**Product**
A linear motor translation stage: a flat, single-axis positioning table for microscopy, optical alignment and wafer inspection.

**Who needs it and why**
- Laboratories and small machine builders scan samples under fixed optics.
- They need slow scans without force ripple and quick moves between sites.

**Targets**
- Working travel: 100 mm, the width of a 100 mm wafer.
- Payload: 8 kg, stage lying flat.
- Thrust: 15 N continuous, 75 N for one second.
- Speed: 150 mm/s.
- Position readout: 0.2 µm or finer, with a reference mark.
- Envelope: 300 x 140 x 55 mm, including panel connectors but not the cables' plugs.
- Mass: 4 kg at most.

**Must mate with**
- Below: M6 bolts on a 25 mm optical table grid, in rectangles of 200 x 100 or 200 x 75 mm.
- Above: chucks using M6 threads on a 25 mm grid, five along travel by three across, plus one at 50 mm each side of the middle; also M4 threads on 25 and 75 mm squares.
- Customer's 24 V three-phase servo drive: 9-pin D-sub for the motor, 15-pin for feedback, 4-40 posts 25.0 and 33.3 mm apart. Feedback is 5 V, RS-422.

**Safety and use**
- Signals the end of travel before the carriage hits anything. A broken signal wire must read as a limit.
- Survives hitting its end at full speed with full load.
- Room air, 15 to 35 °C. Falling dust must stay off guides and motor.
- Bolting down and cleaning must not disturb the factory settings.

**Business**
- 300 a year.
- Factory cost: 1,800 euros or less.
- Processes and suppliers are open.

---

**From the wafer to the length**

The wafer fixes the working travel at 100 mm. I rate the stage above the request: 10 kg (98 N) on the table, 17.6 N continuous, 88 N peak and 200 mm/s. With about 1.1 kg of carriage, 11 kg at 200 mm/s holds 0.22 J, and 88 N stops it in 0.22 / 88 = 2.5 mm. I put the bumpers 54 mm from the middle. The limit sensors trip between 50.4 and 50.9 mm, which leaves at least 3.1 mm for braking.

The outer base bolts are 100 mm apart and need 11 mm counterbores, so the base must exceed 111 mm in width. I take 115 mm and make the table 115 mm square. The length follows: 115 of carriage, 108 between bumpers, two 4 mm bumpers, two 4.5 mm ledges and two 10 mm end plates make 260 mm.

**A motor lying on its side**

An iron-core motor gives more thrust for its size, but a field alternating between peaks of 0.6 T over 112 x 30 mm pulls with about 0.6² x 0.00336 / (4 x 1.26e-6) = 240 N. That is three times the brief's payload, on the guides all the time, and the teeth would cog in slow scans. I choose ironless coils between two rows of magnets.

Standing upright, that motor is too tall: 8 of base, 40 of yoke, 1 of clearance, 7.5 of coil bar, 8 of bridge, 3 for the cover and 9 of table make 76.5 mm, against 55. On its side the track is 21.3 mm high. The stack becomes 8 + 21.3 + 0.7 + 8 + 3 + 9 = 50 mm.

The coils move. Moving magnets would free the carriage of cables, but the coils would then have to fill about 223 mm: twelve instead of six, with twice the heat when driven as one set. I accept the moving cables.

The magnets are 30 x 12 x 4 mm NdFeB blocks, sixteen a side at 14 mm pitch. Six coils at 18.67 mm pitch form three phases of two in series. I estimate 0.6 T in the gap and 12.8 N per ampere rms, both still to be tested. Then 17.6 N takes 1.4 A, and 0.56 mm wire carries 1.4 / 0.246 = 5.7 A/mm². Three coils would allow a shorter track, but even at the brief's 15 N they need 2.3 A, or 9.5 A/mm². I want to stay under 6, so the track is 224 mm long. At the bumpers the outermost coil is still 2 mm inside it.

The coils are 5.7 mm thick, with 0.3 mm of epoxy on each face. The magnet faces are 7.3 mm apart, so 0.5 mm stays free on each side. An aluminium bar grips the coils' ends and takes their heat, 3 x 1.4² x 1.04 = 6.1 W, into the saddle. A 100 °C thermistor is potted between two coils.

**Keeping the rollers under load**

Recirculating ball guides would fit, but balls entering and leaving the load disturb a slow scan. Crossed rollers stay in their cage. The cage moves half as far as the carriage, so it must be shorter than 115 - 54 = 61 mm; I use 58. At the bumper only 1.5 mm remains before the cage's end leaves the moving rail, so creep matters. A pinion in each cage, running in racks in both rails, prevents it.

The rear fixed rail lies against a shoulder. Eight M3 set screws push the front one inward and preload both sides. Its waisted screws let it shift, and 0.3 mm behind it lets it back off. The saddle's 8 mm bridge closes the force loop; I estimate it gives 17 µm under 300 N, to be tested.

**Dust, readout and ends**

Bellows would seal better. Folding five to one, they need 27 mm at each end for 108 mm of stroke. With carriage and end plates that makes 115 + 108 + 54 + 20 = 297 mm, which leaves only 3 mm for their four end frames. Instead a fixed 1.2 mm sheet cover runs through a slot between saddle and table. The table stands on four corner pads outside it. The cover can slide out lengthways with the table on, so the preload stays set.

An optical head reads a 20 µm steel tape at 0.1 µm a count. A glass scale costs more, and the cost aim decides for tape. It lies in a groove on the front wall, and the pocket roof in the saddle sets the 0.8 mm head gap. Two Hall switches pass over magnets in the rear wall. Their outputs conduct in travel and open at a limit, so a broken wire also reads as a limit.

**Making 300 a year**

Base, saddle, table, end plates and coil bar are milled from 6061-T6 and anodised black. Casting tools are hard to recover at this volume, and the guide seats would need machining anyway. The base weighs about 0.8 kg; in steel it would be 2.3 kg and the stage would pass 4 kg. Rail seats and shoulders are cut in one set-up, and pockets have round corners for the cutter.

The cover is 5052-H32, laser cut and bent. The yokes are mild steel. A one-piece U would need grinding inside a 14.3 mm slot, so I use three flat bars, milled and ground on open faces. This also serves the cost aim. The coils are wound from self-bonding wire, soldered to a link board and potted under vacuum. Guides, magnets, encoder, connectors, bumpers and screws are bought.

**Order of assembly**

The magnets are bonded into their yokes, and a jig lowers the upper row against a pull of about 550 N. Track, guides, scale and limit magnets go on the base. The potted coil unit, head, limit board and wired plugs go into the saddle, which slides in from one end and is screwed to the moving rails. The table follows, then the preload is set while the ends are open. One end plate goes on, the cover slides through, and the other end plate closes the stage.

**Against the brief**

- Travel: met, 100 mm before the limits and 108 between bumpers.
- Envelope: met, 260 x 122 x 50 mm over the plugs.
- Mass: met at about 3.25 kg, though that is 12% over my own nominal 2.9 kg.
- Payload: to be tested. At 50 mm the load sits 25 mm from the cages' centre, so the guides also take 98 x 25 = 2,450 N·mm, to be set against their catalogue rating.
- Thrust: to be tested, since it rests on the estimated field.
- Speed: to be tested. At 6.9 A rms the winding's resistance takes up to √6 x 6.9 x 1.04 = 17.6 V between two terminals, and about 23 V with the coils at 100 °C. Motion at 200 mm/s takes about 2 V more, so 24 V can't give the full 88 N when hot, and I must rate that peak lower. The brief's 75 N at 150 mm/s needs about 21 V hot.
- Smooth scanning: the coils have no iron and so no cogging; remaining ripple is to be tested.
- Readout: met, 0.1 µm with an index mark.
- Interfaces: met for both bolt rectangles, 17 M6 and 8 M4 threads, and both connectors' shells and posts. The drive must supply the limit outputs' pull-ups; these and its pin assignment are still to be asked for.
- Limit signals: met by the switch logic and the 3.1 mm left, provided the drive has those pull-ups.
- End impact: to be tested. I expect a bumper pair to squeeze by 1.1 of the 2 mm that are free. It won't stop a runaway at full thrust, so the drive must cut power on overspeed; the buyer has to say whether it can.
- Temperature: to be tested. At full continuous thrust, 6.1 W over 0.026 m² of carriage at 10 W/m²K means about 23 K above the room, which will also expand the table. Over a cool base the saddle grows by 0.023 x 53 x 23 = 28 µm between the rails, against the 17 µm that 300 N gives. The rollers' added load must be worked out before release.
- Dust: met for falling dust on guides and motor, as the 95 mm cover reaches 3 mm past the guides on each side. The side slots are open and the scale lies outside the cover, so it needs wiping.
- Adjustment: cleaning leaves the thread-locked preload screws alone. For bolting down it isn't shown: the feet lie under the bolts, but the preload's shift on an uneven table must be calculated. Bolting down also means taking off an end plate and the cover.
- Cost: not costed; the parts list must be priced against the 1,800 euros. Tape scale, flat-bar yokes, bought guides and the absence of casting tools serve it.

There is no brake, so the stage works only lying flat, and packing must block the carriage. The machine around it must guard the closing gap at each end, which I have yet to agree with the buyer.

design.py (build123d, millimetres) builds the pieces and their assembly, and ends with product, the parts list, where each made piece names the folder of its shop programs. Its other words: bodies: what moves as one, the first standing still; joins: how the copies of a body hold; joints: a tree, each at 0 in the pose drawn; stops: copies that meet at the end of a range; couples: gears, screws, belts and cables; order: each copy with the way it comes from, and how far; show: about six seconds of the product at work; stands: false if it is held, hung or bolted down; mounted: what a wall, door or bench holds; planet: wheels on a carrier; in_place: wound, tied or threaded where it sits; carries: the load of its use; yearly: how many are made in a year; spec: the ratings, loads, sizes and flows of such a product; harnesses: wires and cables with their ends, holds and runs, cut to length.

FILE: design.py
"""Linear motor translation stage: an ironless three-phase motor between two crossed-roller guides."""
from collections import namedtuple
from math import cos, degrees, pi, radians, sin, sqrt

from build123d import *


LENGTH, WIDTH, HEIGHT = 260, 115, 50
SIDE = WIDTH / 2
TRAVEL, OVERTRAVEL = 100, 4
REACH = TRAVEL / 2 + OVERTRAVEL  # from the middle to a bumper
CARRIAGE_X = -2.5
GRID = 25
EDGE = 0.5  # chamfer

# End plates and cover
END_T, END_TOP, END_R = 10, 40.5, 5
END_SCREW_Y, END_SCREW_Z = 50, 8
LEDGE_T, LEDGE_W, LEDGE_Z, LEDGE_TOP, LEDGE_R = 4.5, 91, 22, 39, 2
BOSS_T, BOSS_W = 6.5, 68  # the ledge is thicker under the cover's screws
GRIP_W, GRIP_TOP, GRIP_R, GRIP_ANGLE, GRIP_DEPTH = 87, 37, 11, 30, 5  # finger recess, bevelled at 45 degrees
BUMPER_D, BUMPER_Y, BUMPER_Z = 8, 41.5, 27  # 10 kg at 200 mm/s squeeze a pair by 1.1 of the 2 that are free
COVER_W, COVER_T, COVER_LIP, COVER_GAP = 95, 1.2, 5, 0.2
COVER_SCREW_X, COVER_SCREW_Y = 116.5, 28

# Base
BASE_L = LENGTH - 2 * END_T
COVER_L = BASE_L - 2 * COVER_GAP
WALL_Y, FRONT_WALL_Z, REAR_WALL_Z = 44.5, 21, 17
SEAT_Y, SEAT_Z, FLOOR_Z = 36, 11, 10
BED_Y, BED_Z = 24, 8  # bed of the magnet track
FOOT_Y, FOOT_H = 40, 0.5
SOLE_L, SOLE_Y, SOLE_R = 20, 30, 8.5  # the feet reach in under the inner bolts
MOUNT_X, MOUNT_Y, MOUNT_INNER_Y, MOUNT_D, MOUNT_BORE = 100, 50, 37.5, 6.4, (11, 6.8)  # M6 bolts, optical table grid
NOTCH_W, NOTCH_Y, NOTCH_DEPTH, NOTCH_R = 16, 56, 1, 4  # relief round the outer bolts
PRELOAD_COUNT, PRELOAD_L = 8, 10  # set screws that press the front rail onto its rollers
FRONT_WALL_Y = WALL_Y + 0.3  # room to back that rail off

# Crossed-roller guides, size 3: a pair of rails is 18 x 8, with holes at 25, and is ordered cut to length
GUIDE_W, RAIL_W, RAIL_H, RAIL_PITCH, RAIL_HOLE, RAIL_BORE = 18, 8.3, 8, 25, 5.5, (6, 3.1)
FIXED_RAIL_L, RAIL_STOP = 180, 4
MOVING_RAIL_L = WIDTH
# The cage is shorter than the moving rail less half the stroke, so all its rollers bear from bumper to bumper
CAGE_L, CAGE_T, ROLLER_D, ROLLER_PITCH, ROLLERS, ROLLERS_X = 58, 1, 3, 3.5, 7, 16  # a row each side of the pinion
# Against creep, a pinion in the cage runs in a rack at the root of each vee
MODULE, PINION_TEETH, PINION_T, PINION_PIN, RACK_TEETH, RACK_W = 0.3, 16, 0.8, 0.8, 69, 1
PINION_R = MODULE * PINION_TEETH / 2
RAIL_SCREW_L, WAIST_D, WAIST_L = 12, 2.3, 7  # the waist lets a rail shift for its preload
GUIDE_Y, GUIDE_Z, RAIL_TOP = WALL_Y - GUIDE_W / 2, SEAT_Z + RAIL_H / 2, SEAT_Z + RAIL_H

# Motor: six coils over eight poles, two in series a phase; 0.6 T gives 12.8 N/A, so 17.6 N at 1.4 A and, for a second, 88 N at 6.9 A
POLES, POLE_PITCH, COILS = 16, 14, 6  # the track fills the bed, so that the winding runs under 6 A/mm2
JIG_HOLE_X, JIG_HOLE_PITCH = -19, 68
YOKE_W, YOKE_T, SPINE_W, YOKE_SCREW_Y, YOKE_SCREW_PITCH = 40, 3.5, 7, 4, 34
MAGNET_W, MAGNET_L, MAGNET_T, AIR_GAP = 12, 30, 4, 0.5
NEST_W, NEST_DEPTH, NEST_R = MAGNET_W + 0.2, 0.5, 2.5  # a nest in the yoke places each magnet
# Eleven layers of nine turns, 0.63 over enamel and bond coat, take 6.93 x 5.67
COIL_W, COIL_L, COIL_T, COIL_BUILD, COIL_EYE_R = 18.2, 37, 5.7, 7, 1.5
COIL_Y, TAIL_L, TAIL_Z, TURNS, WIRE_D, AMPS = 3, 2.8, 2.5, 99, 0.56, 1.4
SKIN, RIM = 0.3, 0.8  # epoxy over the coils' faces and tips
BAR_Y, BAR_Z, BAR_SLOT_Y, BAR_SLOT_H, BAR_SCREW_Y, BAR_SCREW_PITCH = 17, 12, 23, 8, 20.5, 50
# The link board lies on the slot's floor and joins the coils in star; the leads leave its tab through bar and saddle
LINK_T, LINK_PLAY, TAB_W, TAB_H, TAB_R = 0.8, 0.2, 16, 10.3, 3
LEAD_X, LEAD_Z, LEAD_HOLE_D = 16.5, 25.5, 7
LEADS = {"U": (-2, 0.4), "V": (0, 0.4), "W": (2, 0.4), "PTC1": (-1, -1.5), "PTC2": (1, -1.5)}  # pads about the hole's axis
BEAD_D, BEAD_Z, BEAD_STAND, BEAD_LEGS = 3, 1.35, 4, 1.2  # thermistor in the gusset between two coils
TRACK_L, COIL_PITCH = POLES * POLE_PITCH, POLE_PITCH * 4 / 3
FORCER_L, BLADE_T, LINK_Y = WIDTH, COIL_T + 2 * SKIN, BAR_SLOT_Y - LINK_T
SPINE_H = BLADE_T + 2 * (AIR_GAP + MAGNET_T - NEST_DEPTH)
MOTOR_Z = BED_Z + YOKE_T + SPINE_H / 2

# Table and saddle; the saddle's heights count from the floor
TABLE_T, TABLE_R, TABLE_SCREW, TABLE_EDGE = 9, 4.5, 53, 0.4
SADDLE_TOP = HEIGHT - TABLE_T
SADDLE_FRONT_R, FRONT_SKIRT_Z, REAR_SKIRT_Z, PAD_X, CHEEK_Z = 2, 22, 18, 47.5, 40.3
CHEEK_Y, GROOVE_Y, GROOVE_Z, BRIDGE_Z = 48.5, 42, 34.5, 38
TUNNEL_Y, TUNNEL_Z, SHOULDER_Z, REAR_SKIRT_Y, REAR_RELIEF_Z = 24.5, 30, 15, 45.5, 20
SHOULDER_Y = WALL_Y - GUIDE_W  # the moving rails' backs bear here
LANE_X, LANE_Z, SHELF_Z, TROUGH_Y, TROUGH_Z, POCKET_R = (-44.5, -32), 33, 28, (35, 53), 21.5, 3.5
WIRE_POCKETS = {  # x from, x to, y from, y to, floor; only the lane crosses the bridge, which bears the guides' preload
    "encoder cable lane": (*LANE_X, -36, GROOVE_Y, LANE_Z),
    "front well": (*LANE_X, -CHEEK_Y, -26, 27),
    "earth shelf": (38, 54, TROUGH_Y[0], 44, SHELF_Z),
    "plug trough": (-47, 47, *TROUGH_Y, TROUGH_Z),
}

# Encoder, limit sensors, plugs and wiring
HEAD_SCREW_X, LOCK_HOLE_X, SIDE_HOLE_Z = 18, 45.5, 30.5
HEAD_L, HEAD_W, HEAD_H, HEAD_Y, HEAD_GAP = 42, 8, 11.5, -54, 0.8
SCALE_L, SCALE_W, SCALE_T, SCALE_Y, SCALE_Z = 117, 6, 0.2, HEAD_Y + HEAD_W / 2, FRONT_WALL_Z - 0.5
SCALE_GROOVE = (-62, 62, SCALE_Y - SCALE_W / 2 - 0.1, SCALE_Y + SCALE_W / 2 + 0.1, SCALE_Z, 2.8)
HEAD_Z = SCALE_Z + SCALE_T + HEAD_GAP
HEAD_POCKET = (-39, 25, HEAD_Y, -41, HEAD_Z + HEAD_H)  # its roof sets the head's gap
BOARD_L, BOARD_W, BOARD_T, BOARD_Y, BOARD_SCREW_X = 34, 16, 1, 44, 13.5
# A target is two magnets, the outer north up and the inner south up; its sensor trips 0.1 to 0.6 past their middle,
# which leaves 3.1 to the bumper, where 10 kg at 200 mm/s brake in 2.5
SENSOR_X, SENSOR_Y, LIMIT_AT, TARGET_D, TARGET_H, TARGET_PITCH = 4, 49, 50.3, 6, 4, 7.5
PLUG_Z, PLUG_FLANGE, PLUG_SHELL, PLUG_BACK, PLUG_CUTOUT_H, PLUG_CUTOUT_R = 27.5, 1, 6, 7.5, 11.2, 2.6
PIN_PITCH, PIN_ROWS, POST_THREAD = 2.77, 2.84, 2.845  # D-sub to IEC 60807-3, posts 4-40 UNC
Plug = namedtuple("Plug", "pins x posts shell cutout")
MOTOR_PLUG, FEEDBACK_PLUG = Plug(9, 21, 25, 16.9, 19.8), Plug(15, -17, 33.3, 25.2, 28.1)
CABLE_D, CLIP_D, CLIP_FOOT, CLIP_ARM = 3, 4.2, 1.2, 5
CLIPS = [(-41, -10, LANE_Z, 0), (-41, 18, LANE_Z, 0), (-35, 45, TROUGH_Z, 90), (35, 45, TROUGH_Z, 90)]  # x, y, z, angle
EARTH_AT, LUG_T, WASHER_T = (50, 39.5, SHELF_Z), 0.8, 0.4

PITCH = {2: 0.4, 2.5: 0.45, POST_THREAD: 0.635, 3: 0.5, 4: 0.7, 6: 1}
UP, DOWN, FRONT, REAR, LEFT, RIGHT = (0, 0, 1), (0, 0, -1), (0, -1, 0), (0, 1, 0), (-1, 0, 0), (1, 0, 0)
ABOVE, BELOW = (Align.CENTER, Align.CENTER, Align.MIN), (Align.CENTER, Align.CENTER, Align.MAX)
BEHIND = (Align.CENTER, Align.MIN, Align.MIN)


def both(value):
    return [-value, value]


def row(count, pitch, middle=0):
    return [middle + (i - (count - 1) / 2) * pitch for i in range(count)]


def grid(xs, ys, z):
    return [(x, y, z) for y in ys for x in xs]


def rail_holes(length):
    return row(round(length / RAIL_PITCH), RAIL_PITCH)


# Hole patterns: mouths, drill and its depth, thread and counterbore as (size, depth), countersink, the way they open
Holes = namedtuple("Holes", "at d depth tap bore sink out", defaults=(None, None, 0, UP))

FRONT_MOUNTS = Holes(grid(both(MOUNT_X), [-MOUNT_Y], FRONT_WALL_Z), MOUNT_D, FRONT_WALL_Z, bore=MOUNT_BORE)
REAR_MOUNTS = Holes(grid(both(MOUNT_X), [MOUNT_Y], REAR_WALL_Z), MOUNT_D, REAR_WALL_Z, bore=MOUNT_BORE)
INNER_MOUNTS = Holes(grid(both(MOUNT_X), both(MOUNT_INNER_Y), SEAT_Z), MOUNT_D, SEAT_Z, bore=MOUNT_BORE)
RAIL_TAPS = Holes(grid(rail_holes(FIXED_RAIL_L), both(GUIDE_Y + RAIL_HOLE), SEAT_Z), 2.5, 9, tap=(3, 8))
PRELOAD_TAPS = Holes(grid(row(PRELOAD_COUNT, RAIL_PITCH), [-SIDE], GUIDE_Z), 2.5, 15, tap=(3, 14), sink=3.8, out=FRONT)
END_TAPS = [Holes(grid([way[0] * BASE_L / 2], both(END_SCREW_Y), END_SCREW_Z), 5, 13.5, tap=(6, 11), out=way) for way in (LEFT, RIGHT)]
YOKE_SCREW_XS = row(7, YOKE_SCREW_PITCH)
TRACK_HOLES = Holes(grid(YOKE_SCREW_XS[::2], [YOKE_SCREW_Y - BED_Y], 0), 3.4, BED_Z, bore=(6.5, 4.5), out=DOWN)
TARGET_SEATS = Holes(grid([x for at in both(SENSOR_X + LIMIT_AT) for x in row(2, TARGET_PITCH, at)], [SENSOR_Y], REAR_WALL_Z),
                     TARGET_D + 0.1, TARGET_H)

END_HOLES = Holes(grid([END_T], both(END_SCREW_Y), END_SCREW_Z), 6.6, END_T, bore=(11, 7), out=RIGHT)
BUMPER_TAPS = Holes(grid([-LEDGE_T], both(BUMPER_Y), BUMPER_Z), 2.5, 8.5, tap=(3, 7), out=LEFT)
COVER_TAPS = Holes(grid([COVER_SCREW_X - BASE_L / 2], both(COVER_SCREW_Y), LEDGE_TOP), 2.5, 9, tap=(3, 7.5))
COVER_HOLES = Holes(grid(both(COVER_SCREW_X), both(COVER_SCREW_Y), COVER_T), 3.4, COVER_T)

# Metric optical table grid
TABLE_M6 = Holes(grid(row(5, GRID), row(3, GRID), TABLE_T) + grid([0], both(2 * GRID), TABLE_T), 5, 7.6, tap=(6, 6), sink=6.2)
TABLE_M4 = Holes([p for a in (GRID / 2, 1.5 * GRID) for p in grid(both(a), both(a), TABLE_T)], 3.3, 7.2, tap=(4, 6), sink=4.2)
TABLE_HOLES = Holes(grid(both(TABLE_SCREW), both(TABLE_SCREW), TABLE_T), 4.5, TABLE_T, bore=(7.5, 5.5))

PAD_TAPS = Holes(grid(both(TABLE_SCREW), both(TABLE_SCREW), SADDLE_TOP), 3.3, 10, tap=(4, 8))
SADDLE_HOLES = Holes(grid(rail_holes(MOVING_RAIL_L), both(GUIDE_Y - RAIL_HOLE), BRIDGE_Z), 4.5, BRIDGE_Z - RAIL_TOP, bore=(7.5, 15.2))
BAR_HOLES = Holes(grid(row(3, BAR_SCREW_PITCH), [BAR_SCREW_Y], BRIDGE_Z), 3.4, BRIDGE_Z - TUNNEL_Z, bore=(6, 4.5))
LEAD_PASSAGE = Holes([(LEAD_X, TROUGH_Y[0], LEAD_Z)], LEAD_HOLE_D, TROUGH_Y[0] - TUNNEL_Y, out=REAR)
CLIP_PLACES = [Pos(x, y, z) * Rot(Z=angle) for x, y, z, angle in CLIPS]
CLIP_FEET = [tuple((p * Pos(X=CLIP_ARM)).position) for p in CLIP_PLACES]
LANE_TAPS = Holes(CLIP_FEET[:2], 1.6, 4.6, tap=(2, 3.8))
EARTH_TAP = Holes([EARTH_AT], 2.5, 6.5, tap=(3, 5.7))
TROUGH_TAPS = Holes(grid(both(BOARD_SCREW_X), [SENSOR_Y], REAR_SKIRT_Z) + [(x, y, REAR_SKIRT_Z) for x, y, _ in CLIP_FEET[2:]],
                    1.6, 5, tap=(2, 4.3), out=DOWN)
BOARD_HOLES = Holes(grid(both(BOARD_SCREW_X), [SENSOR_Y - BOARD_Y], BOARD_T), 2.2, BOARD_T)
HEAD_HOLES = Holes(grid(both(HEAD_SCREW_X), [-SIDE], SIDE_HOLE_Z), 2.4, SIDE + HEAD_Y, bore=(4.2, 2.4), out=FRONT)
LOCK_TAPS = Holes(grid(both(LOCK_HOLE_X), [-SIDE], SIDE_HOLE_Z), 2.05, 6.5, tap=(2.5, 5), sink=2.9, out=FRONT)  # for a shipping bracket
POST_TAPS = Holes(grid([x for p in (MOTOR_PLUG, FEEDBACK_PLUG) for x in row(2, p.posts, p.x)], [SIDE], PLUG_Z),
                  2.25, 7, tap=(POST_THREAD, 5.8), out=REAR)

YOKE_HOLES = Holes(grid(YOKE_SCREW_XS, [YOKE_SCREW_Y], YOKE_T), 3.4, YOKE_T, sink=6.72)  # ISO 10642 M3
SPINE_TAPS = Holes(grid(YOKE_SCREW_XS, [YOKE_SCREW_Y], SPINE_H), 2.5, 16.3, tap=(3, 15.5))
JIG_TAPS = Holes(grid(row(3, JIG_HOLE_PITCH, JIG_HOLE_X), [0], SPINE_H / 2), 3.3, 9.6, tap=(4, 8.5), out=FRONT)  # for the closing jig
BAR_TAPS = Holes([(x, y, TUNNEL_Z) for x, y, _ in BAR_HOLES.at], 2.5, 6.1, tap=(3, 5.3))  # blind, to keep the resin out
LEAD_HOLE = Holes([(LEAD_X, TUNNEL_Y, LEAD_Z)], LEAD_HOLE_D, TUNNEL_Y - BAR_SLOT_Y, out=REAR)
LINK_PLACE, BEAD_PLACE = Pos(0, BAR_SLOT_Y, MOTOR_Z) * Rot(X=90), Pos(COIL_PITCH, BEAD_Z, LINK_T)
COIL_PLACES = [Pos(x, COIL_Y, MOTOR_Z) for x in row(COILS, COIL_PITCH)]


def drill(*patterns):
    """Cuts hole patterns in the part that is being built."""
    for holes in patterns:
        with Locations(*[Plane(at, z_dir=holes.out).location for at in holes.at]):
            for d, depth in filter(None, [(holes.d, holes.depth), holes.tap, holes.bore]):
                Cylinder(d / 2, depth, align=BELOW, mode=Mode.SUBTRACT)
            if holes.sink:
                Cone(0, holes.sink / 2, holes.sink / 2, align=BELOW, mode=Mode.SUBTRACT)


def steps(ys, zs):
    """The corners of a stepped line: one height between each two neighbouring ys."""
    return [(y, z) for a, b, z in zip(ys, ys[1:], zs) for y in (a, b)]


def pocket_floor(x0, x1, y0, y1, z, radius=POCKET_R):
    with BuildSketch(Plane.XY.offset(z)) as floor:
        with Locations(((x0 + x1) / 2, (y0 + y1) / 2)):
            RectangleRounded(x1 - x0, y1 - y0, radius)
    return floor.sketch


def foot_reliefs():
    """The underside's relief left of, between and right of the inner bolts."""
    xs = sorted([*both(LENGTH / 2), *[x for at in both(MOUNT_X) for x in row(2, SOLE_L, at)]])
    return [pocket_floor(x0, x1, -FOOT_Y, FOOT_Y, FOOT_H, SOLE_R) for x0, x1 in zip(xs[::2], xs[1::2])]


def make_base():
    with BuildPart() as base:
        with BuildSketch(Plane.YZ) as section:
            Polygon(*steps([-SIDE, -SOLE_Y, SOLE_Y, SIDE], [0, FOOT_H, 0]),
                    *steps([SIDE, WALL_Y, SEAT_Y, BED_Y, -BED_Y, -SEAT_Y, -FRONT_WALL_Y, -SIDE],
                           [REAR_WALL_Z, SEAT_Z, FLOOR_Z, BED_Z, FLOOR_Z, SEAT_Z, FRONT_WALL_Z]), align=None)
            chamfer(section.vertices().filter_by(lambda v: abs(v.X) > NOTCH_Y), EDGE)
        extrude(amount=BASE_L / 2, both=True)
        for relief in foot_reliefs():
            extrude(relief, -FOOT_H, mode=Mode.SUBTRACT)
        extrude(pocket_floor(*SCALE_GROOVE), HEIGHT, mode=Mode.SUBTRACT)
        for x, y, z in FRONT_MOUNTS.at + REAR_MOUNTS.at:
            wall_top = Plane((x, y, z), x_dir=(y, 0, 0), z_dir=UP)  # its y points outward
            with BuildSketch(wall_top):
                with Locations((0, NOTCH_Y - MOUNT_Y - NOTCH_W / 2)):
                    RectangleRounded(NOTCH_W, NOTCH_W, NOTCH_R)
            extrude(amount=-NOTCH_DEPTH, mode=Mode.SUBTRACT)
            with BuildSketch(wall_top):  # the counterbore runs out into the channel
                Rectangle(MOUNT_BORE[0], MOUNT_Y - MOUNT_INNER_Y, align=(Align.CENTER, Align.MAX))
            extrude(amount=-MOUNT_BORE[1], mode=Mode.SUBTRACT)
        drill(FRONT_MOUNTS, REAR_MOUNTS, INNER_MOUNTS, RAIL_TAPS, PRELOAD_TAPS, *END_TAPS, TRACK_HOLES, TARGET_SEATS)
    return base.part


def end_outline():
    with BuildSketch(Plane.YZ) as outline:
        with Locations((0, FOOT_H)):
            Rectangle(WIDTH, END_TOP - FOOT_H, align=(Align.CENTER, Align.MIN))
        fillet(outline.vertices().group_by(Axis.Y)[-1], END_R)
        fillet(outline.vertices().group_by(Axis.Y)[0], 2 * EDGE)
    return outline.sketch


def ledge_outline(width):
    with BuildSketch(Plane.YZ) as outline:
        with Locations((0, (LEDGE_Z + LEDGE_TOP) / 2)):
            RectangleRounded(width, LEDGE_TOP - LEDGE_Z, LEDGE_R)
    return outline.sketch


def grip_outline(depth):
    """The finger recess at a depth under the end plate's outer face."""
    y, z, r = GRIP_W / 2 - GRIP_R, GRIP_TOP - GRIP_R, GRIP_R - depth
    lean = radians(GRIP_ANGLE)
    blend_y, blend_z = y + r * sin(lean), z - r * cos(lean)
    with BuildSketch(Plane.YZ.offset(END_T - depth)) as outline:
        with BuildLine():
            edge = Line((y, z + r), (-y, z + r))
            for end in [(-blend_y, blend_z), (blend_y, blend_z), (y, z + r)]:
                edge = TangentArc(edge @ 1, end, tangent=edge % 1)
        make_face()
    return outline.sketch


def make_end_plate():
    with BuildPart() as plate:
        extrude(end_outline(), END_T)
        chamfer(plate.faces().filter_by(Axis.X).edges(), EDGE)
        extrude(ledge_outline(LEDGE_W), -LEDGE_T)
        extrude(ledge_outline(BOSS_W), -BOSS_T)
        loft([grip_outline(0), grip_outline(GRIP_DEPTH)], ruled=True, mode=Mode.SUBTRACT)
        drill(END_HOLES, BUMPER_TAPS, COVER_TAPS)
    return plate.part


def make_cover():
    with BuildPart() as cover:
        with BuildSketch(Plane.YZ) as section:
            with Locations((0, COVER_T)):
                Rectangle(COVER_W, COVER_LIP, align=(Align.CENTER, Align.MAX))
            Rectangle(COVER_W - 2 * COVER_T, COVER_LIP, align=(Align.CENTER, Align.MAX), mode=Mode.SUBTRACT)
            fillet(section.vertices().group_by(Axis.Y)[1], COVER_T)
            fillet(section.vertices().group_by(Axis.Y)[-1], 2 * COVER_T)
        extrude(amount=COVER_L / 2, both=True)
        drill(COVER_HOLES)
    return cover.part


def make_table():
    with BuildPart() as table:
        with BuildSketch():
            RectangleRounded(WIDTH, WIDTH, TABLE_R)
        extrude(amount=TABLE_T)
        chamfer(table.faces().filter_by(Axis.Z).edges(), TABLE_EDGE)
        drill(TABLE_M6, TABLE_M4, TABLE_HOLES)
    return table.part


def saddle_outline():
    with BuildSketch() as outline:
        Rectangle(WIDTH, WIDTH)
        fillet(outline.vertices().group_by(Axis.Y)[0], SADDLE_FRONT_R)
        fillet(outline.vertices().group_by(Axis.Y)[-1], TABLE_R)
    return outline.sketch


def plug_cutouts():
    with BuildSketch(Plane.XZ.offset(-SIDE)) as cutouts:
        for plug in (MOTOR_PLUG, FEEDBACK_PLUG):
            with Locations((plug.x, PLUG_Z)):
                RectangleRounded(plug.cutout, PLUG_CUTOUT_H, PLUG_CUTOUT_R)
    return cutouts.sketch


def make_saddle():
    with BuildPart() as saddle:
        with BuildSketch(Plane.YZ) as section:
            Polygon(*steps([-SIDE, -GUIDE_Y, -SHOULDER_Y, -TUNNEL_Y, TUNNEL_Y, SHOULDER_Y, GUIDE_Y, REAR_SKIRT_Y, SIDE],
                           [FRONT_SKIRT_Z, RAIL_TOP, SHOULDER_Z, TUNNEL_Z, SHOULDER_Z, RAIL_TOP, REAR_RELIEF_Z, REAR_SKIRT_Z]),
                    *steps([SIDE, CHEEK_Y, GROOVE_Y, -GROOVE_Y, -CHEEK_Y, -SIDE],
                           [SADDLE_TOP, GROOVE_Z, BRIDGE_Z, GROOVE_Z, SADDLE_TOP]), align=None)
            chamfer(section.vertices().group_by(Axis.Y)[-1].filter_by(lambda v: abs(v.X) > TABLE_SCREW), TABLE_EDGE)
        extrude(amount=SIDE, both=True)
        extrude(saddle_outline(), HEIGHT, mode=Mode.INTERSECT)
        with Locations((0, 0, CHEEK_Z)):  # leaves four pads for the table
            Box(2 * PAD_X, WIDTH, TABLE_T, align=ABOVE, mode=Mode.SUBTRACT)
        for pocket in WIRE_POCKETS.values():
            extrude(pocket_floor(*pocket), HEIGHT, mode=Mode.SUBTRACT)
        extrude(pocket_floor(*HEAD_POCKET), -HEIGHT, mode=Mode.SUBTRACT)
        extrude(plug_cutouts(), SIDE - TROUGH_Y[1], mode=Mode.SUBTRACT)
        drill(PAD_TAPS, SADDLE_HOLES, BAR_HOLES, LEAD_PASSAGE, LANE_TAPS, EARTH_TAP)
        drill(TROUGH_TAPS, HEAD_HOLES, LOCK_TAPS, POST_TAPS)
    return saddle.part


def make_side_yoke():
    with BuildPart() as yoke:
        Box(TRACK_L, YOKE_W, YOKE_T, align=BEHIND)
        with BuildSketch():
            with Locations(*grid(row(POLES, POLE_PITCH), [YOKE_W], 0)):
                RectangleRounded(NEST_W, 2 * (MAGNET_L + NEST_R), NEST_R)
        extrude(amount=NEST_DEPTH, mode=Mode.SUBTRACT)
        drill(YOKE_HOLES)
    return yoke.part


def make_centre_yoke():
    with BuildPart() as yoke:
        Box(TRACK_L, SPINE_W, SPINE_H, align=BEHIND)
        drill(SPINE_TAPS, JIG_TAPS)
    return yoke.part


def make_coil():
    with BuildPart() as coil:
        with BuildSketch():
            RectangleRounded(COIL_W, COIL_L, COIL_EYE_R + COIL_BUILD)
            RectangleRounded(COIL_W - 2 * COIL_BUILD, COIL_L - 2 * COIL_BUILD, COIL_EYE_R, mode=Mode.SUBTRACT)
        extrude(amount=COIL_T / 2, both=True)
        with BuildSketch(Plane.XZ.offset(COIL_Y - LINK_Y)):  # the wire's two tails lie along their pads
            with GridLocations(0, 2 * TAIL_Z, 1, 2):
                SlotOverall(TAIL_L, WIRE_D)
        extrude(amount=COIL_BUILD / 2)
    return coil.part


def link_tab(play=0):
    with BuildSketch() as tab:
        with Locations((LEAD_X, TAB_H / 2)):
            RectangleRounded(TAB_W - 2 * play, TAB_H - 2 * play, TAB_R)
    return tab.sketch


def link_outline(play=0):
    """The room in the coil bar or, with play, the board that lies in it."""
    tab = link_tab(play)
    with BuildSketch() as outline:
        Rectangle(FORCER_L, BAR_SLOT_H - 2 * play)
        add(tab)
        if play:
            fillet(outline.vertices().group_by(Axis.Y)[1].sort_by(Axis.X)[1:-1], 3 * play)
    return outline.sketch


def make_link_board():
    with BuildPart() as board:
        extrude(link_outline(LINK_PLAY), LINK_T)
    return board.part


def forcer_inserts():
    return {**{f"coil_{n}": p * make_coil() for n, p in enumerate(COIL_PLACES, 1)},
            "link_board": LINK_PLACE * make_link_board(), "thermistor": LINK_PLACE * BEAD_PLACE * make_thermistor()}


def make_coil_casting():
    inserts = forcer_inserts()
    with BuildPart() as casting:
        with Locations((0, BAR_Y, MOTOR_Z)):
            Box(FORCER_L, BAR_Y - COIL_Y + COIL_L / 2 + RIM, BLADE_T, align=(Align.CENTER, Align.MAX, Align.CENTER))
        extrude(LINK_PLACE * Pos(Z=LINK_T) * link_outline(), LINK_Y - BAR_Y)
        add(list(inserts.values()), mode=Mode.SUBTRACT)
    return casting.part


def make_coil_bar():
    with BuildPart() as bar:
        with Locations((0, BAR_Y, BAR_Z)):
            Box(FORCER_L, TUNNEL_Y - BAR_Y, TUNNEL_Z - BAR_Z, align=BEHIND)
        extrude(LINK_PLACE * link_outline(), BAR_SLOT_Y - BAR_Y, mode=Mode.SUBTRACT)  # takes the coils' ends and their heat
        drill(BAR_TAPS, LEAD_HOLE)
    return bar.part


def make_limit_board():
    with BuildPart() as board:
        Box(BOARD_L, BOARD_W, BOARD_T, align=ABOVE)
        drill(BOARD_HOLES)
    return board.part


# Bought parts: each is one plain solid of its main material, without loose rollers or inserts
def make_rail(length, hole):
    """The rollers run on the x axis; the rail lies toward +y, counterbores up."""
    with BuildPart() as rail:
        with BuildSketch(Plane.YZ):
            with Locations(((GUIDE_W - RAIL_W) / 2, 0)):
                Rectangle(RAIL_W, RAIL_H)
            Rectangle(ROLLER_D, ROLLER_D, rotation=45, mode=Mode.SUBTRACT)
            Rectangle(2 * (PINION_R - MODULE), RACK_W, mode=Mode.SUBTRACT)
        extrude(amount=length / 2, both=True)
        with BuildSketch():
            with Locations(*grid(row(RACK_TEETH, pi * MODULE), [PINION_R - MODULE], 0)):
                Trapezoid(2.3 * MODULE, 2.25 * MODULE, 70, align=(Align.CENTER, Align.MIN))
        extrude(amount=RACK_W / 2, both=True, mode=Mode.SUBTRACT)
        drill(Holes(grid(rail_holes(length), [RAIL_HOLE], RAIL_H / 2), hole, RAIL_H, bore=RAIL_BORE))
        drill(*[Holes([(way[0] * length / 2, RAIL_STOP, 0)], 2, 5, out=way) for way in (LEFT, RIGHT) if length == FIXED_RAIL_L])
    return rail.part


def make_roller_cage():
    xs = [x for at in both(ROLLERS_X) for x in row(ROLLERS, ROLLER_PITCH, at)]
    with BuildPart() as cage:
        Box(CAGE_L, CAGE_T, RAIL_H - 1)
        Box(2 * (PINION_R + 2 * MODULE), CAGE_T, RACK_W, mode=Mode.SUBTRACT)
        Cylinder(PINION_PIN / 2, RACK_W)
        with Locations(*[Pos(X=x) * Rot(X=45 * (-1) ** i) for i, x in enumerate(xs)]):
            Cylinder(ROLLER_D / 2, ROLLER_D - 0.2)
    return cage.part


def make_cage_pinion():
    flank = [(PINION_R + out * MODULE, half * MODULE) for out, half in [(-1.4, 0.8), (0, 0.74), (1, 0.3)]]
    with BuildPart() as pinion:
        with BuildSketch(mode=Mode.PRIVATE) as tooth:
            with BuildLine():
                ThreePointArc(*flank)
                mirror(about=Plane.XZ)
                for x, y in flank[::2]:
                    Line((x, y), (x, -y))
            make_face()
        with BuildSketch():
            Circle(PINION_R - 1.25 * MODULE)
            with PolarLocations(0, PINION_TEETH):
                add(tooth.sketch)
        extrude(amount=PINION_T / 2, both=True)
        Hole(PINION_PIN / 2 + 0.02)
    return pinion.part


def make_thermistor():
    with BuildPart() as bead:
        with GridLocations(BEAD_LEGS, 0, 2, 1):
            Cylinder(0.25, BEAD_STAND, align=ABOVE)
        with Locations((0, 0, BEAD_STAND)):
            Cylinder(BEAD_D / 2, BEAD_D / 2, rotation=(90, 0, 0))
    return bead.part


def make_block(length, width, height):
    with BuildPart() as block:
        Box(length, width, height, align=ABOVE)
    return block.part


def make_limit_magnet():
    with BuildPart() as magnet:
        Cylinder(TARGET_D / 2, TARGET_H, align=ABOVE)
        chamfer(magnet.edges().filter_by(GeomType.CIRCLE), 0.2)
    return magnet.part


def make_read_head():
    with BuildPart() as head:
        Box(HEAD_L, HEAD_W, HEAD_H, align=BEHIND)
        drill(Holes(grid(both(HEAD_SCREW_X), [0], SIDE_HOLE_Z - HEAD_Z), 2, 6, out=FRONT))
    return head.part


def make_bumper():
    with BuildPart() as bumper:
        Cylinder(BUMPER_D / 2, BASE_L / 2 - LEDGE_T - SIDE - REACH, align=ABOVE)
        fillet(bumper.edges().sort_by(Axis.Z)[-1], 0.8)
        Cylinder(1.5, 6, align=BELOW)
    return bumper.part


def pin_places(plug):
    """From pin 1 onward, seen from the mating side."""
    return [(x, y) for count, y in ((plug.pins // 2 + 1, PIN_ROWS / 2), (plug.pins // 2, -PIN_ROWS / 2)) for x in row(count, PIN_PITCH)]


def make_plug(plug):
    with BuildPart() as dsub:
        with BuildSketch():
            RectangleRounded(plug.posts + 5.8, 12.5, 1)
            with GridLocations(plug.posts, 0, 2, 1):
                Circle(1.55, mode=Mode.SUBTRACT)
        extrude(amount=PLUG_FLANGE)
        for wall, mode in ((0.4, Mode.ADD), (0, Mode.SUBTRACT)):
            with BuildSketch(Plane.XY.offset(PLUG_FLANGE)) as shell:
                Trapezoid(plug.shell + 1 + 2 * wall, 8.3 + 2 * wall, 80, rotation=180)
                fillet(shell.vertices(), 2.6 + wall)
            extrude(amount=PLUG_SHELL, mode=mode)
        with BuildSketch():
            RectangleRounded(plug.cutout - 0.5, PLUG_CUTOUT_H - 0.5, PLUG_CUTOUT_R)
        extrude(amount=-4.5)
        with Locations(*pin_places(plug)):
            Cylinder(0.5, PLUG_SHELL, align=ABOVE)
            Cylinder(0.8, PLUG_BACK, align=BELOW)
    return dsub.part


def make_jack_post():
    with BuildPart() as post:
        with BuildSketch():
            RegularPolygon(4.75 / 2, 6, major_radius=False, rotation=30)
            Circle(POST_THREAD / 2, mode=Mode.SUBTRACT)
        extrude(amount=PLUG_SHELL)
        Cylinder(2, 1, align=ABOVE)
        Cylinder(POST_THREAD / 2, 5.5, align=BELOW)
    return post.part


def make_cable_clip():
    with BuildPart() as clip:
        with BuildSketch(Plane.XZ):
            Rectangle(CLIP_ARM + 2.5, CLIP_FOOT, align=Align.MIN)
            with Locations((0, CLIP_D / 2)):
                Circle(CLIP_D / 2)
                Circle(CABLE_D / 2, mode=Mode.SUBTRACT)
        extrude(amount=2.5, both=True)
        drill(Holes([(CLIP_ARM, 0, CLIP_FOOT)], 2.2, CLIP_FOOT))
    return clip.part


def make_ring(outside, bore, height):
    with BuildPart() as ring:
        Cylinder(outside / 2, height, align=ABOVE)
        Hole(bore / 2)
    return ring.part


def make_screw(outline, key):
    """A screw from its half section, with a hexagon socket in its top."""
    with BuildPart() as screw:
        revolve(outline, Axis.Z)
        with BuildSketch(Plane.XY.offset(outline.bounding_box().max.Z)):
            RegularPolygon(key / sqrt(3), 6)
        extrude(amount=-0.65 * key, mode=Mode.SUBTRACT)
    return screw.part


def half_section(*points):
    with BuildSketch(Plane.XZ) as section:
        Polygon((0, points[0][1]), *points, (0, points[-1][1]), align=None)
    return section.sketch


def make_cap_screw(d, length, head=None):
    standard, key = {2: (3.8, 1.5), 3: (5.5, 2.5), 4: (7, 3), 6: (10, 5)}[d]
    r = (head or standard) / 2
    return make_screw(half_section((d / 2, -length), (d / 2, 0), (r, 0), (r, 0.9 * d), (r - 0.1 * d, d)), key)


def make_button_screw(length):
    with BuildSketch(Plane.XZ) as section:
        with BuildLine():
            Polyline((1.3, 1.65), (0, 1.65), (0, -length), (1.5, -length), (1.5, 0), (2.85, 0), (2.85, 0.25))
            RadiusArc((1.3, 1.65), (2.85, 0.25), 3)
        make_face()
    return make_screw(section.sketch, 2)


def seats(holes, lift=0):
    """Where the screws of a pattern bear."""
    return [Plane(at, z_dir=holes.out).location * Pos(Z=lift - (holes.bore[1] if holes.bore else 0)) for at in holes.at]

if __name__ == "__main__":
    carriage, spine = Pos(X=CARRIAGE_X), Pos(0, -BED_Y, BED_Z + YOKE_T)
    lower, upper, table = spine * Rot(Y=180), spine * Pos(Z=SPINE_H), carriage * Pos(Z=SADDLE_TOP)
    board, rear = carriage * Pos(0, BOARD_Y, TROUGH_Z), Plane((0, SIDE, PLUG_Z), x_dir=LEFT, z_dir=REAR).location
    ends = [Rot(Z=angle) * Pos(X=BASE_L / 2) for angle in (180, 0)]
    guides = [Rot(Z=angle) * Pos(0, GUIDE_Y, GUIDE_Z) for angle in (180, 0)]
    cages, rolled = [Pos(X=CARRIAGE_X / 2) * p for p in guides], both(degrees(CARRIAGE_X / 2 / PINION_R))
    rail_ends = [Pos(s * FIXED_RAIL_L / 2, RAIL_STOP) * Rot(Y=s * 90) for s in both(1)]
    # Poles alternate along each row, and north faces south across the gap
    poles = [spine * Pos(x, YOKE_W - MAGNET_L / 2, z) for z in (-NEST_DEPTH, SPINE_H + NEST_DEPTH - MAGNET_T) for x in row(POLES, POLE_PITCH)]
    end_plate, bumper, coil, cage = make_end_plate(), make_bumper(), make_coil(), make_roller_cage()
    fixed_rail, moving_rail = make_rail(FIXED_RAIL_L, 3.3), make_rail(MOVING_RAIL_L, 4)
    magnet, target, post, clip = make_block(MAGNET_W, MAGNET_L, MAGNET_T), make_limit_magnet(), make_jack_post(), make_cable_clip()
    set_screw = make_screw(half_section((1.1, -PRELOAD_L), (1.5, 0.4 - PRELOAD_L), (1.5, 0)), 1.5)
    rail_screw = make_screw(half_section((1.5, -RAIL_SCREW_L), *steps([1.5, WAIST_D / 2, 2.5], [-WAIST_L, 0]), (2.5, 3)), 2.5)
    yoke_screw = make_screw(half_section((1.5, -8), (1.5, -1.86), (3.36, 0)), 2)
    assembly = Compound(children=[
        Location() * make_base(),  # Base-1
        *[p * end_plate for p in ends],  # End plate
        *[p * q * make_cap_screw(6, 12) for p in ends for q in seats(END_HOLES)],  # End plate screw
        *[p * q * bumper for p in ends for q in seats(BUMPER_TAPS)],  # Bumper
        Pos(Z=LEDGE_TOP) * make_cover(),  # Cover-1
        *[p * make_button_screw(8) for p in seats(COVER_HOLES, LEDGE_TOP)],  # Cover screw
        *[p * fixed_rail for p in guides],  # Fixed rail
        *[p * cage for p in cages],  # Roller cage
        *[p * Rot(Z=angle) * make_cage_pinion() for p, angle in zip(cages, rolled)],  # Cage pinion
        *[carriage * p * Rot(X=180) * moving_rail for p in guides],  # Moving rail
        *[p * q * make_cap_screw(2, 4, head=6) for p in guides for q in rail_ends],  # Rail end screw
        *[p * rail_screw for p in seats(RAIL_TAPS, RAIL_H - RAIL_BORE[1])],  # Rail screw
        *[p * set_screw for p in seats(PRELOAD_TAPS, WALL_Y + PRELOAD_L - SIDE)],  # Preload screw
        *[p * make_side_yoke() for p in (lower, upper)],  # Side yoke
        spine * make_centre_yoke(),  # Centre yoke-1
        *[p * magnet for p in poles],  # Magnet
        *[upper * p * yoke_screw for p in seats(YOKE_HOLES)],  # Yoke screw
        *[lower * p * yoke_screw for p in seats(YOKE_HOLES)[1::2]],  # Yoke screw
        *[p * make_cap_screw(3, 12) for p in seats(TRACK_HOLES)],  # Track screw
        Pos(0, SCALE_Y, SCALE_Z) * make_block(SCALE_L, SCALE_W, SCALE_T),  # Scale-1
        *[p * target for p in seats(TARGET_SEATS, -TARGET_H)],  # Limit magnet
        carriage * make_saddle(),  # Saddle-1
        *[carriage * p * make_cap_screw(4, 8) for p in seats(SADDLE_HOLES)],  # Saddle screw
        table * make_table(),  # Table-1
        *[table * p * make_cap_screw(4, 10) for p in seats(TABLE_HOLES)],  # Table screw
        carriage * make_coil_bar(),  # Coil bar-1
        *[carriage * p * coil for p in COIL_PLACES],  # Coil
        carriage * make_coil_casting(),  # Coil casting-1
        carriage * LINK_PLACE * make_link_board(),  # Link board-1
        carriage * LINK_PLACE * BEAD_PLACE * make_thermistor(),  # Thermistor-1
        *[carriage * p * make_cap_screw(3, 8) for p in seats(BAR_HOLES)],  # Bar screw
        carriage * Pos(0, HEAD_Y, HEAD_Z) * make_read_head(),  # Read head-1
        *[carriage * p * make_cap_screw(2, 6) for p in seats(HEAD_HOLES)],  # Head screw
        board * make_limit_board(),  # Limit board-1
        *[board * p * make_cap_screw(2, 4) for p in seats(BOARD_HOLES)],  # Board screw
        carriage * Pos(X=MOTOR_PLUG.x) * rear * make_plug(MOTOR_PLUG),  # Motor plug-1
        carriage * Pos(X=FEEDBACK_PLUG.x) * rear * make_plug(FEEDBACK_PLUG),  # Feedback plug-1
        *[carriage * Pos(x, PLUG_FLANGE) * rear * post for x, _, _ in POST_TAPS.at],  # Jack post
        *[carriage * p * clip for p in CLIP_PLACES],  # Cable clip
        *[carriage * Pos(x, y, z + CLIP_FOOT) * make_cap_screw(2, 4) for x, y, z in CLIP_FEET],  # Clip screw
        carriage * seats(EARTH_TAP, LUG_T)[0] * make_ring(6, 3.2, WASHER_T),  # Lock washer-1
        carriage * seats(EARTH_TAP, LUG_T + WASHER_T)[0] * make_button_screw(6),  # Earth screw-1
    ])


def copies(name, last, first=1):
    return [f"{name}-{n}" for n in range(first, last + 1)]


def put(names, way=UP, travel=50):
    return {"put": [names] if isinstance(names, str) else names, "from": way, "travel": travel}


def thread(d, start, end, male=False):
    return {"male": male, "d": d, "pitch": PITCH[d], "from": start, "to": end}


def stud(d, length):
    return [thread(d, (0, 0, 0), (0, 0, -length), male=True)]


def on_saddle(x, y, z):
    return [CARRIAGE_X + x, y, z]


def solder_cups(name, plug, numbers):
    pins = {str(n): on_saddle(plug.x - x, SIDE - PLUG_BACK, PLUG_Z + z) for n, (x, z) in enumerate(pin_places(plug), 1) if n in numbers}
    return {"on": name, "by": "solder", "at": [sum(v) / len(pins) for v in zip(*pins.values())], "out": FRONT, "pins": pins}


def clipped(n):
    x, y, z, angle = CLIPS[n - 1]
    return {"by": f"Cable clip-{n}", "at": on_saddle(x, y, z + CLIP_D / 2), "along": RIGHT if angle else REAR, "after": f"Clip screw-{n}"}


# Each plug is soldered and sleeved outside its cut-out; the spare length is then clipped to the trough's floor
MOTOR_WIRES = [("U", 1, "AWG22 PTFE red", AMPS), ("V", 2, "AWG22 PTFE white", AMPS), ("W", 3, "AWG22 PTFE black", AMPS),
               ("PTC1", 6, "AWG26 PTFE blue", 0.01), ("PTC2", 7, "AWG26 PTFE blue", 0.01)]
MOTOR_HARNESS = {
    "name": "Motor", "after": "Coil casting-1",
    "ends": {"forcer": {"board": "Link board-1", "ref": "J1", "out": REAR},
             "plug": solder_cups("Motor plug-1", MOTOR_PLUG, [wire[1] for wire in MOTOR_WIRES])},
    "holds": {"mouth": {"at": on_saddle(LEAD_X + 6, 38, LEAD_Z - 1), "along": RIGHT}, "clip4": clipped(4)},
    "runs": [{"via": ["forcer", 19, on_saddle(LEAD_X, 33, LEAD_Z), "mouth"], "cover": "sleeve"},
             ["mouth", 39, on_saddle(39, 37, 24), on_saddle(45, 41, 24), "clip4", 22, "plug"]],
    "wires": [[net, f"forcer.{n}", f"plug.{pin}", kind, amps] for n, (net, pin, kind, amps) in enumerate(MOTOR_WIRES, 1)],
}
EARTH_HARNESS = {
    "name": "Earth", "after": "Board screw-1",
    "ends": {"plug": solder_cups("Motor plug-1", MOTOR_PLUG, [4]),
             "lug": {"on": "Earth screw-1", "by": "ring M3", "at": on_saddle(*EARTH_AT), "out": LEFT, "row": UP, "after": "Earth screw-1"}},
    "runs": [["plug", 28, "lug"]],
    "wires": [["PE", "plug.4", "lug.1", "AWG22 PTFE green-yellow"]],
}
ENCODER_CORES = [("+5V", 8, "brown", 0.16), ("GND", 15, "white", 0.16), ("A+", 7, "green", 0.02), ("A-", 14, "yellow", 0.02),
                 ("B+", 6, "blue", 0.02), ("B-", 13, "red", 0.02), ("Z+", 5, "pink", 0.02), ("Z-", 12, "grey", 0.02),
                 ("SCREEN", 4, "black", 0)]  # the last is the screen's drain wire
ENCODER_HARNESS = {
    "name": "Encoder", "after": "Head screw-1",
    "ends": {"head": {"on": "Read head-1", "by": "lead", "at": on_saddle(-HEAD_L / 2, SCALE_Y, SIDE_HOLE_Z), "out": LEFT},
             "jacket": {"by": "strip", "body": "carriage", "at": on_saddle(-41, 28, LANE_Z + CLIP_D / 2), "along": REAR},
             "plug": solder_cups("Feedback plug-1", FEEDBACK_PLUG, [core[1] for core in ENCODER_CORES])},
    "holds": {f"clip{n}": clipped(n) for n in (1, 2, 3)},
    "runs": [["head", 52, "clip1", 28, "clip2", 10, "jacket", 30, on_saddle(-44, 41, 29), "clip3", 42, on_saddle(-27, 38, 25), on_saddle(-16, 38, 26), "plug"]],
    "cables": [{"kind": "8x0.05 screened cable", "d": CABLE_D, "from": "head", "to": "jacket",
                "cores": [[net, str(n), str(n), colour, amps] for n, (net, _, colour, amps) in enumerate(ENCODER_CORES, 1)]}],
    "wires": [[net, f"jacket.{n}", f"plug.{pin}", f"AWG30 PTFE {colour}", amps] for n, (net, pin, colour, amps) in enumerate(ENCODER_CORES, 1)],
}
LIMIT_WIRES = [("LIM_R", 1, "yellow"), ("+5V", 9, "red"), ("GND", 10, "black"), ("LIM_L", 2, "white")]
LIMIT_HARNESS = {
    "name": "Limits", "after": "Board screw-1",
    "ends": {"board": {"board": "Limit board-1", "ref": "J1", "after": "Jack post-1"},
             "plug": solder_cups("Feedback plug-1", FEEDBACK_PLUG, [wire[1] for wire in LIMIT_WIRES])},
    "runs": [["board", 18, "plug"]],
    "wires": [[net, f"board.{n}", f"plug.{pin}", f"AWG30 PTFE {colour}", 0.02] for n, (net, pin, colour) in enumerate(LIMIT_WIRES, 1)],
}

ANODISED = {"material": "aluminium 6061-T6", "finish": "black anodised"}
PLATED = {"material": "mild steel S235", "finish": "#3a3a3a black nickel"}  # the nickel coat is blackened in a second bath
BLACK = {"finish": "blackened steel"}
STAINLESS = {"bought": "ISO4762 M2x4 A4", "material": "stainless steel 316", "finish": "stainless steel"}  # passes the limit magnets without pull
GUIDE = {"bought": "crossed-roller linear guide, size 3, rails 180 and 115, cage with anti-creep rack and pinion",
         "material": "bearing steel 100Cr6", "finish": "steel"}
SCREWS = {"End plate screw": "ISO4762 M6x12", "Cover screw": "ISO7380 M3x8", "Earth screw": "ISO7380 M3x6",
          "Preload screw": "ISO4026 M3x10", "Yoke screw": "ISO10642 M3x8", "Track screw": "ISO4762 M3x12",
          "Saddle screw": "ISO4762 M4x8", "Table screw": "ISO4762 M4x10", "Bar screw": "ISO4762 M3x8", "Head screw": "ISO4762 M2x6"}
STROKE = [-REACH - CARRIAGE_X, REACH - CARRIAGE_X]
SIDES = [(1, "front", -1), (2, "rear", 1)]  # a guide's number, name and side

product = {
    "name": "Linear motor translation stage",
    "yearly": 300,
    "pieces": {
        "Base": {"folder": "base", **ANODISED},
        "End plate": {"folder": "end_plate", **ANODISED},
        "Cover": {"folder": "cover", **ANODISED, "material": "aluminium 5052-H32"},
        "Saddle": {"folder": "saddle", **ANODISED},
        "Table": {"folder": "table", **ANODISED},
        "Side yoke": {"folder": "side_yoke", **PLATED},
        "Centre yoke": {"folder": "centre_yoke", **PLATED},
        "Coil bar": {"folder": "coil_bar", **ANODISED},
        "Coil": {"folder": "coil", "material": "copper winding", "finish": "copper"},
        "Coil casting": {"folder": "coil_casting", "material": "cast epoxy", "finish": "black plastic"},
        "Link board": {"folder": "link_board", "material": "FR4", "finish": "green plastic"},
        "Limit board": {"folder": "limit_board", "material": "FR4", "finish": "green plastic"},
        "Fixed rail": {**GUIDE, "grams": 78, "threads": [
            thread(2, (s * FIXED_RAIL_L / 2, RAIL_STOP, 0), (s * (FIXED_RAIL_L / 2 - 5), RAIL_STOP, 0)) for s in both(1)]},
        "Moving rail": {**GUIDE, "grams": 49, "threads": [
            thread(4, (x, RAIL_HOLE, -RAIL_H / 2), (x, RAIL_HOLE, RAIL_H / 2 - RAIL_BORE[1])) for x in rail_holes(MOVING_RAIL_L)]},
        "Roller cage": {**GUIDE, "grams": 4},
        "Cage pinion": {**GUIDE, "grams": 0.1},
        "Rail screw": {"bought": "waisted guide screw M3x12, shank 2.3, head 5", "material": "steel", **BLACK, "grams": 0.8,
                       "threads": [thread(3, (0, 0, -WAIST_L), (0, 0, -RAIL_SCREW_L), male=True)]},
        "Rail end screw": {"bought": "guide end screw M2x4, head 6", "material": "steel", **BLACK, "grams": 0.5, "threads": stud(2, 4)},
        "Magnet": {"bought": "block magnet NdFeB N48H 30 x 12 x 4", "material": "magnet NdFeB", "finish": "nickel", "grams": 10.8},
        "Limit magnet": {"bought": "MAGNET 6x4"},
        "Thermistor": {"bought": "PTC thermistor 100 C, disc 3 mm", "material": "ceramic", "finish": "blue plastic", "grams": 0.1},
        "Scale": {"bought": "self-adhesive encoder tape scale 6 x 0.2, 20 um, with index", "material": "steel", "finish": "chrome", "grams": 1},
        "Read head": {"bought": "optical encoder read head 5 V 0.8 W, 0.1 um, RS-422", "material": "aluminium", "finish": "dark grey paint", "grams": 12,
                      "threads": [thread(2, (x, 0, SIDE_HOLE_Z - HEAD_Z), (x, 6, SIDE_HOLE_Z - HEAD_Z)) for x in both(HEAD_SCREW_X)]},
        "Bumper": {"bought": "urethane bumper 8 x 4 with M3 stud", "material": "rubber PU", "finish": "#d8d6cc plastic", "grams": 0.6, "threads": stud(3, 6)},
        "Motor plug": {"bought": "D-sub 9 male panel connector, turned solder cups, 7.5 A", "material": "steel", "finish": "nickel", "grams": 6},
        "Feedback plug": {"bought": "D-sub 15 male panel connector, solder cups", "material": "steel", "finish": "nickel", "grams": 8},
        "Jack post": {"bought": "D-sub jack post 4-40", "material": "brass", "finish": "nickel", "grams": 1, "threads": stud(POST_THREAD, 5.5)},
        "Cable clip": {"bought": "nylon P-clip for 3 mm cable", "material": "PA6", "finish": "white plastic", "grams": 0.1},
        "Board screw": STAINLESS, "Clip screw": STAINLESS,
        "Lock washer": {"bought": "serrated lock washer DIN 6798 A M3", "material": "steel", "finish": "zinc steel", "grams": 0.06},
        **{name: {"bought": size, **BLACK} for name, size in SCREWS.items()},
    },
    "bodies": {
        "frame": ["Base-1"],
        "carriage": ["Saddle-1", "Table-1", "Coil bar-1", "Coil casting-1", "Read head-1", "Limit board-1", "Motor plug-1",
                     "Feedback plug-1", "Earth screw-1", "Lock washer-1", *copies("Moving rail", 2), *copies("Coil", COILS),
                     "Link board-1", "Thermistor-1", *copies("Saddle screw", 10), *copies("Table screw", 4), *copies("Bar screw", 3),
                     *copies("Head screw", 2), *copies("Board screw", 2), *copies("Jack post", 4),
                     *copies("Cable clip", len(CLIPS)), *copies("Clip screw", len(CLIPS))],
        **{f"{name} cage": [f"Roller cage-{n}"] for n, name, _ in SIDES},
        **{f"{name} pinion": [f"Cage pinion-{n}"] for n, name, _ in SIDES},
    },
    "joins": [
        *[[name, "Side yoke-1", "glue"] for name in copies("Magnet", POLES)],
        *[[name, "Side yoke-2", "glue"] for name in copies("Magnet", 2 * POLES, POLES + 1)],
        *[["Coil casting-1", name, "overmould"] for name in ["Coil bar-1", "Link board-1", "Thermistor-1", *copies("Coil", COILS)]],
        *[[name, "Link board-1", "solder"] for name in ["Thermistor-1", *copies("Coil", COILS)]],
        *[[name, "Base-1", "glue"] for name in ["Scale-1", *copies("Limit magnet", 4)]],
        # Lightly tightened threads get a removable thread locker
        *[[name, "Base-1", "glue"] for name in copies("Preload screw", PRELOAD_COUNT)],
        *[[name, f"End plate-{n // 2 + 1}", "glue"] for n, name in enumerate(copies("Bumper", 4))],
        *[[name, "Read head-1", "glue"] for name in copies("Head screw", 2)],
        *[[name, "Saddle-1", "glue"] for name in copies("Jack post", 4) + copies("Board screw", 2) + copies("Clip screw", len(CLIPS))],
    ],
    "joints": [  # only the servo holds the carriage; unpowered it runs free
        {"name": "travel", "type": "slide", "on": "frame", "moves": "carriage", "at": [CARRIAGE_X, 0, GUIDE_Z], "axis": RIGHT, "range": STROKE},
        *[{"name": f"{name} cage", "type": "slide", "on": "frame", "moves": f"{name} cage", "at": [0, side * GUIDE_Y, GUIDE_Z], "axis": RIGHT,
           "range": [s / 2 for s in STROKE]} for _, name, side in SIDES],
        *[{"name": f"{name} pinion", "type": "hinge", "on": f"{name} cage", "moves": f"{name} pinion",
           "at": [CARRIAGE_X / 2, side * GUIDE_Y, GUIDE_Z], "axis": UP} for _, name, side in SIDES],
    ],
    "couples": [  # the moving rack turns the pinion, which rolls along the fixed rack and takes the cage half as far
        {"follows": f"{name} {part}", "drive": "travel", "ratio": ratio, "planet": True, "between": [f"Cage pinion-{n}", f"Moving rail-{n}"]}
        for n, name, side in SIDES for part, ratio in [("pinion", side * degrees(0.5 / PINION_R)), ("cage", 0.5)]],
    "stops": [{"joint": "travel", "at": STROKE[n // 2], "between": ["Saddle-1", name]} for n, name in enumerate(copies("Bumper", 4))],
    "harnesses": [MOTOR_HARNESS, EARTH_HARNESS, ENCODER_HARNESS, LIMIT_HARNESS],
    "order": [
        {"put": ["Base-1"]},
        {"group": "upper row", "steps": [{"put": ["Side yoke-2"]}, put(copies("Magnet", 2 * POLES, POLES + 1), DOWN)]},
        # A jig lowers the upper row on guide studs against the magnets' pull of about 550 N
        {"group": "track", "steps": [{"put": ["Side yoke-1"]}, put(copies("Magnet", POLES)), put("Centre yoke-1"),
                                     put(copies("Yoke screw", 10, 8), DOWN), put("@upper row"), put(copies("Yoke screw", 7))]},
        put("@track"), put(copies("Track screw", 4), DOWN),
        *[put([f"Fixed rail-{n}", f"Roller cage-{n}", f"Cage pinion-{n}", f"Moving rail-{n}"]) for n in (1, 2)],
        put(copies("Rail screw", 14)),  # the front seven stay slack until the preload is set
        put(["Rail end screw-1", "Rail end screw-4"], RIGHT), put(["Rail end screw-2", "Rail end screw-3"], LEFT),
        put(["Scale-1", *copies("Limit magnet", 4)]),
        {"group": "winding", "steps": [{"put": ["Link board-1"]}, put("Thermistor-1", FRONT), put(copies("Coil", COILS), FRONT)]},
        {"group": "coil unit", "steps": [{"put": ["Coil bar-1"]}, put("@winding", FRONT), {"put": ["Coil casting-1"], "in_place": "poured"}]},
        {"group": "carriage", "steps": [
            {"put": ["Saddle-1"]}, {"put": ["@coil unit"], "path": [[0, -7, 0], [0, 0, -50]]}, put(copies("Bar screw", 3)),
            put("Read head-1", DOWN), put(copies("Head screw", 2), FRONT),
            put("Limit board-1"), put(copies("Board screw", 2)),
            put(["Motor plug-1", "Feedback plug-1"], REAR), put(copies("Jack post", 4), REAR),
            put(copies("Cable clip", len(CLIPS))), put(copies("Clip screw", len(CLIPS))), put("Lock washer-1"), put("Earth screw-1")]},
        put("@carriage", RIGHT, 200), put(copies("Saddle screw", 10)), put("Table-1"), put(copies("Table screw", 4)),
        # The preload is set with the table on; without end plates the carriage runs far enough to bare each screw of the front rail
        put(copies("Preload screw", PRELOAD_COUNT), FRONT),
        {"group": "left end", "steps": [{"put": ["End plate-1"]}, put(copies("Bumper", 2), RIGHT)]},
        {"group": "right end", "steps": [{"put": ["End plate-2"]}, put(copies("Bumper", 4, 3), LEFT)]},
        put("@left end", LEFT), put(copies("End plate screw", 2), LEFT),
        put("Cover-1", RIGHT, LENGTH),  # it slides through under the table
        put("@right end", RIGHT), put(copies("End plate screw", 4, 3), RIGHT), put(copies("Cover screw", 4)),
    ],
    "show": [{"move": {"travel": x - CARRIAGE_X}, "seconds": seconds}
             for x, seconds in [(TRAVEL / 2, 1), (-TRAVEL / 2, 1.5), (-GRID, 0.6), (0, 0.6), (GRID, 0.6), (TRAVEL / 2, 0.6), (CARRIAGE_X, 1)]],
    "stands": False, "mounted": ["Base-1"],  # bolted down against the thrust
    "carries": [{"on": ["Table-1"], "newtons": 98}],
    "spec": {"size": [LENGTH, 122, HEIGHT], "grams": 2900, "volts": 24, "watts": 6, "range_c": [15, 35],
             "mates": [["Table-1", "table holes M6", [CARRIAGE_X, 0, HEIGHT], UP], ["Base-1", "bolt pattern 200 x 100"],
                       ["Base-1", "bolt pattern 200 x 75"], ["Motor plug-1", "D-sub 9"], ["Feedback plug-1", "D-sub 15"]],
             "work": [{"drive": "travel", "by": "motor", "out": "travel", "travel": TRAVEL, "newtons": 17.6, "rated": 88}]},  # 88 is the peak
}
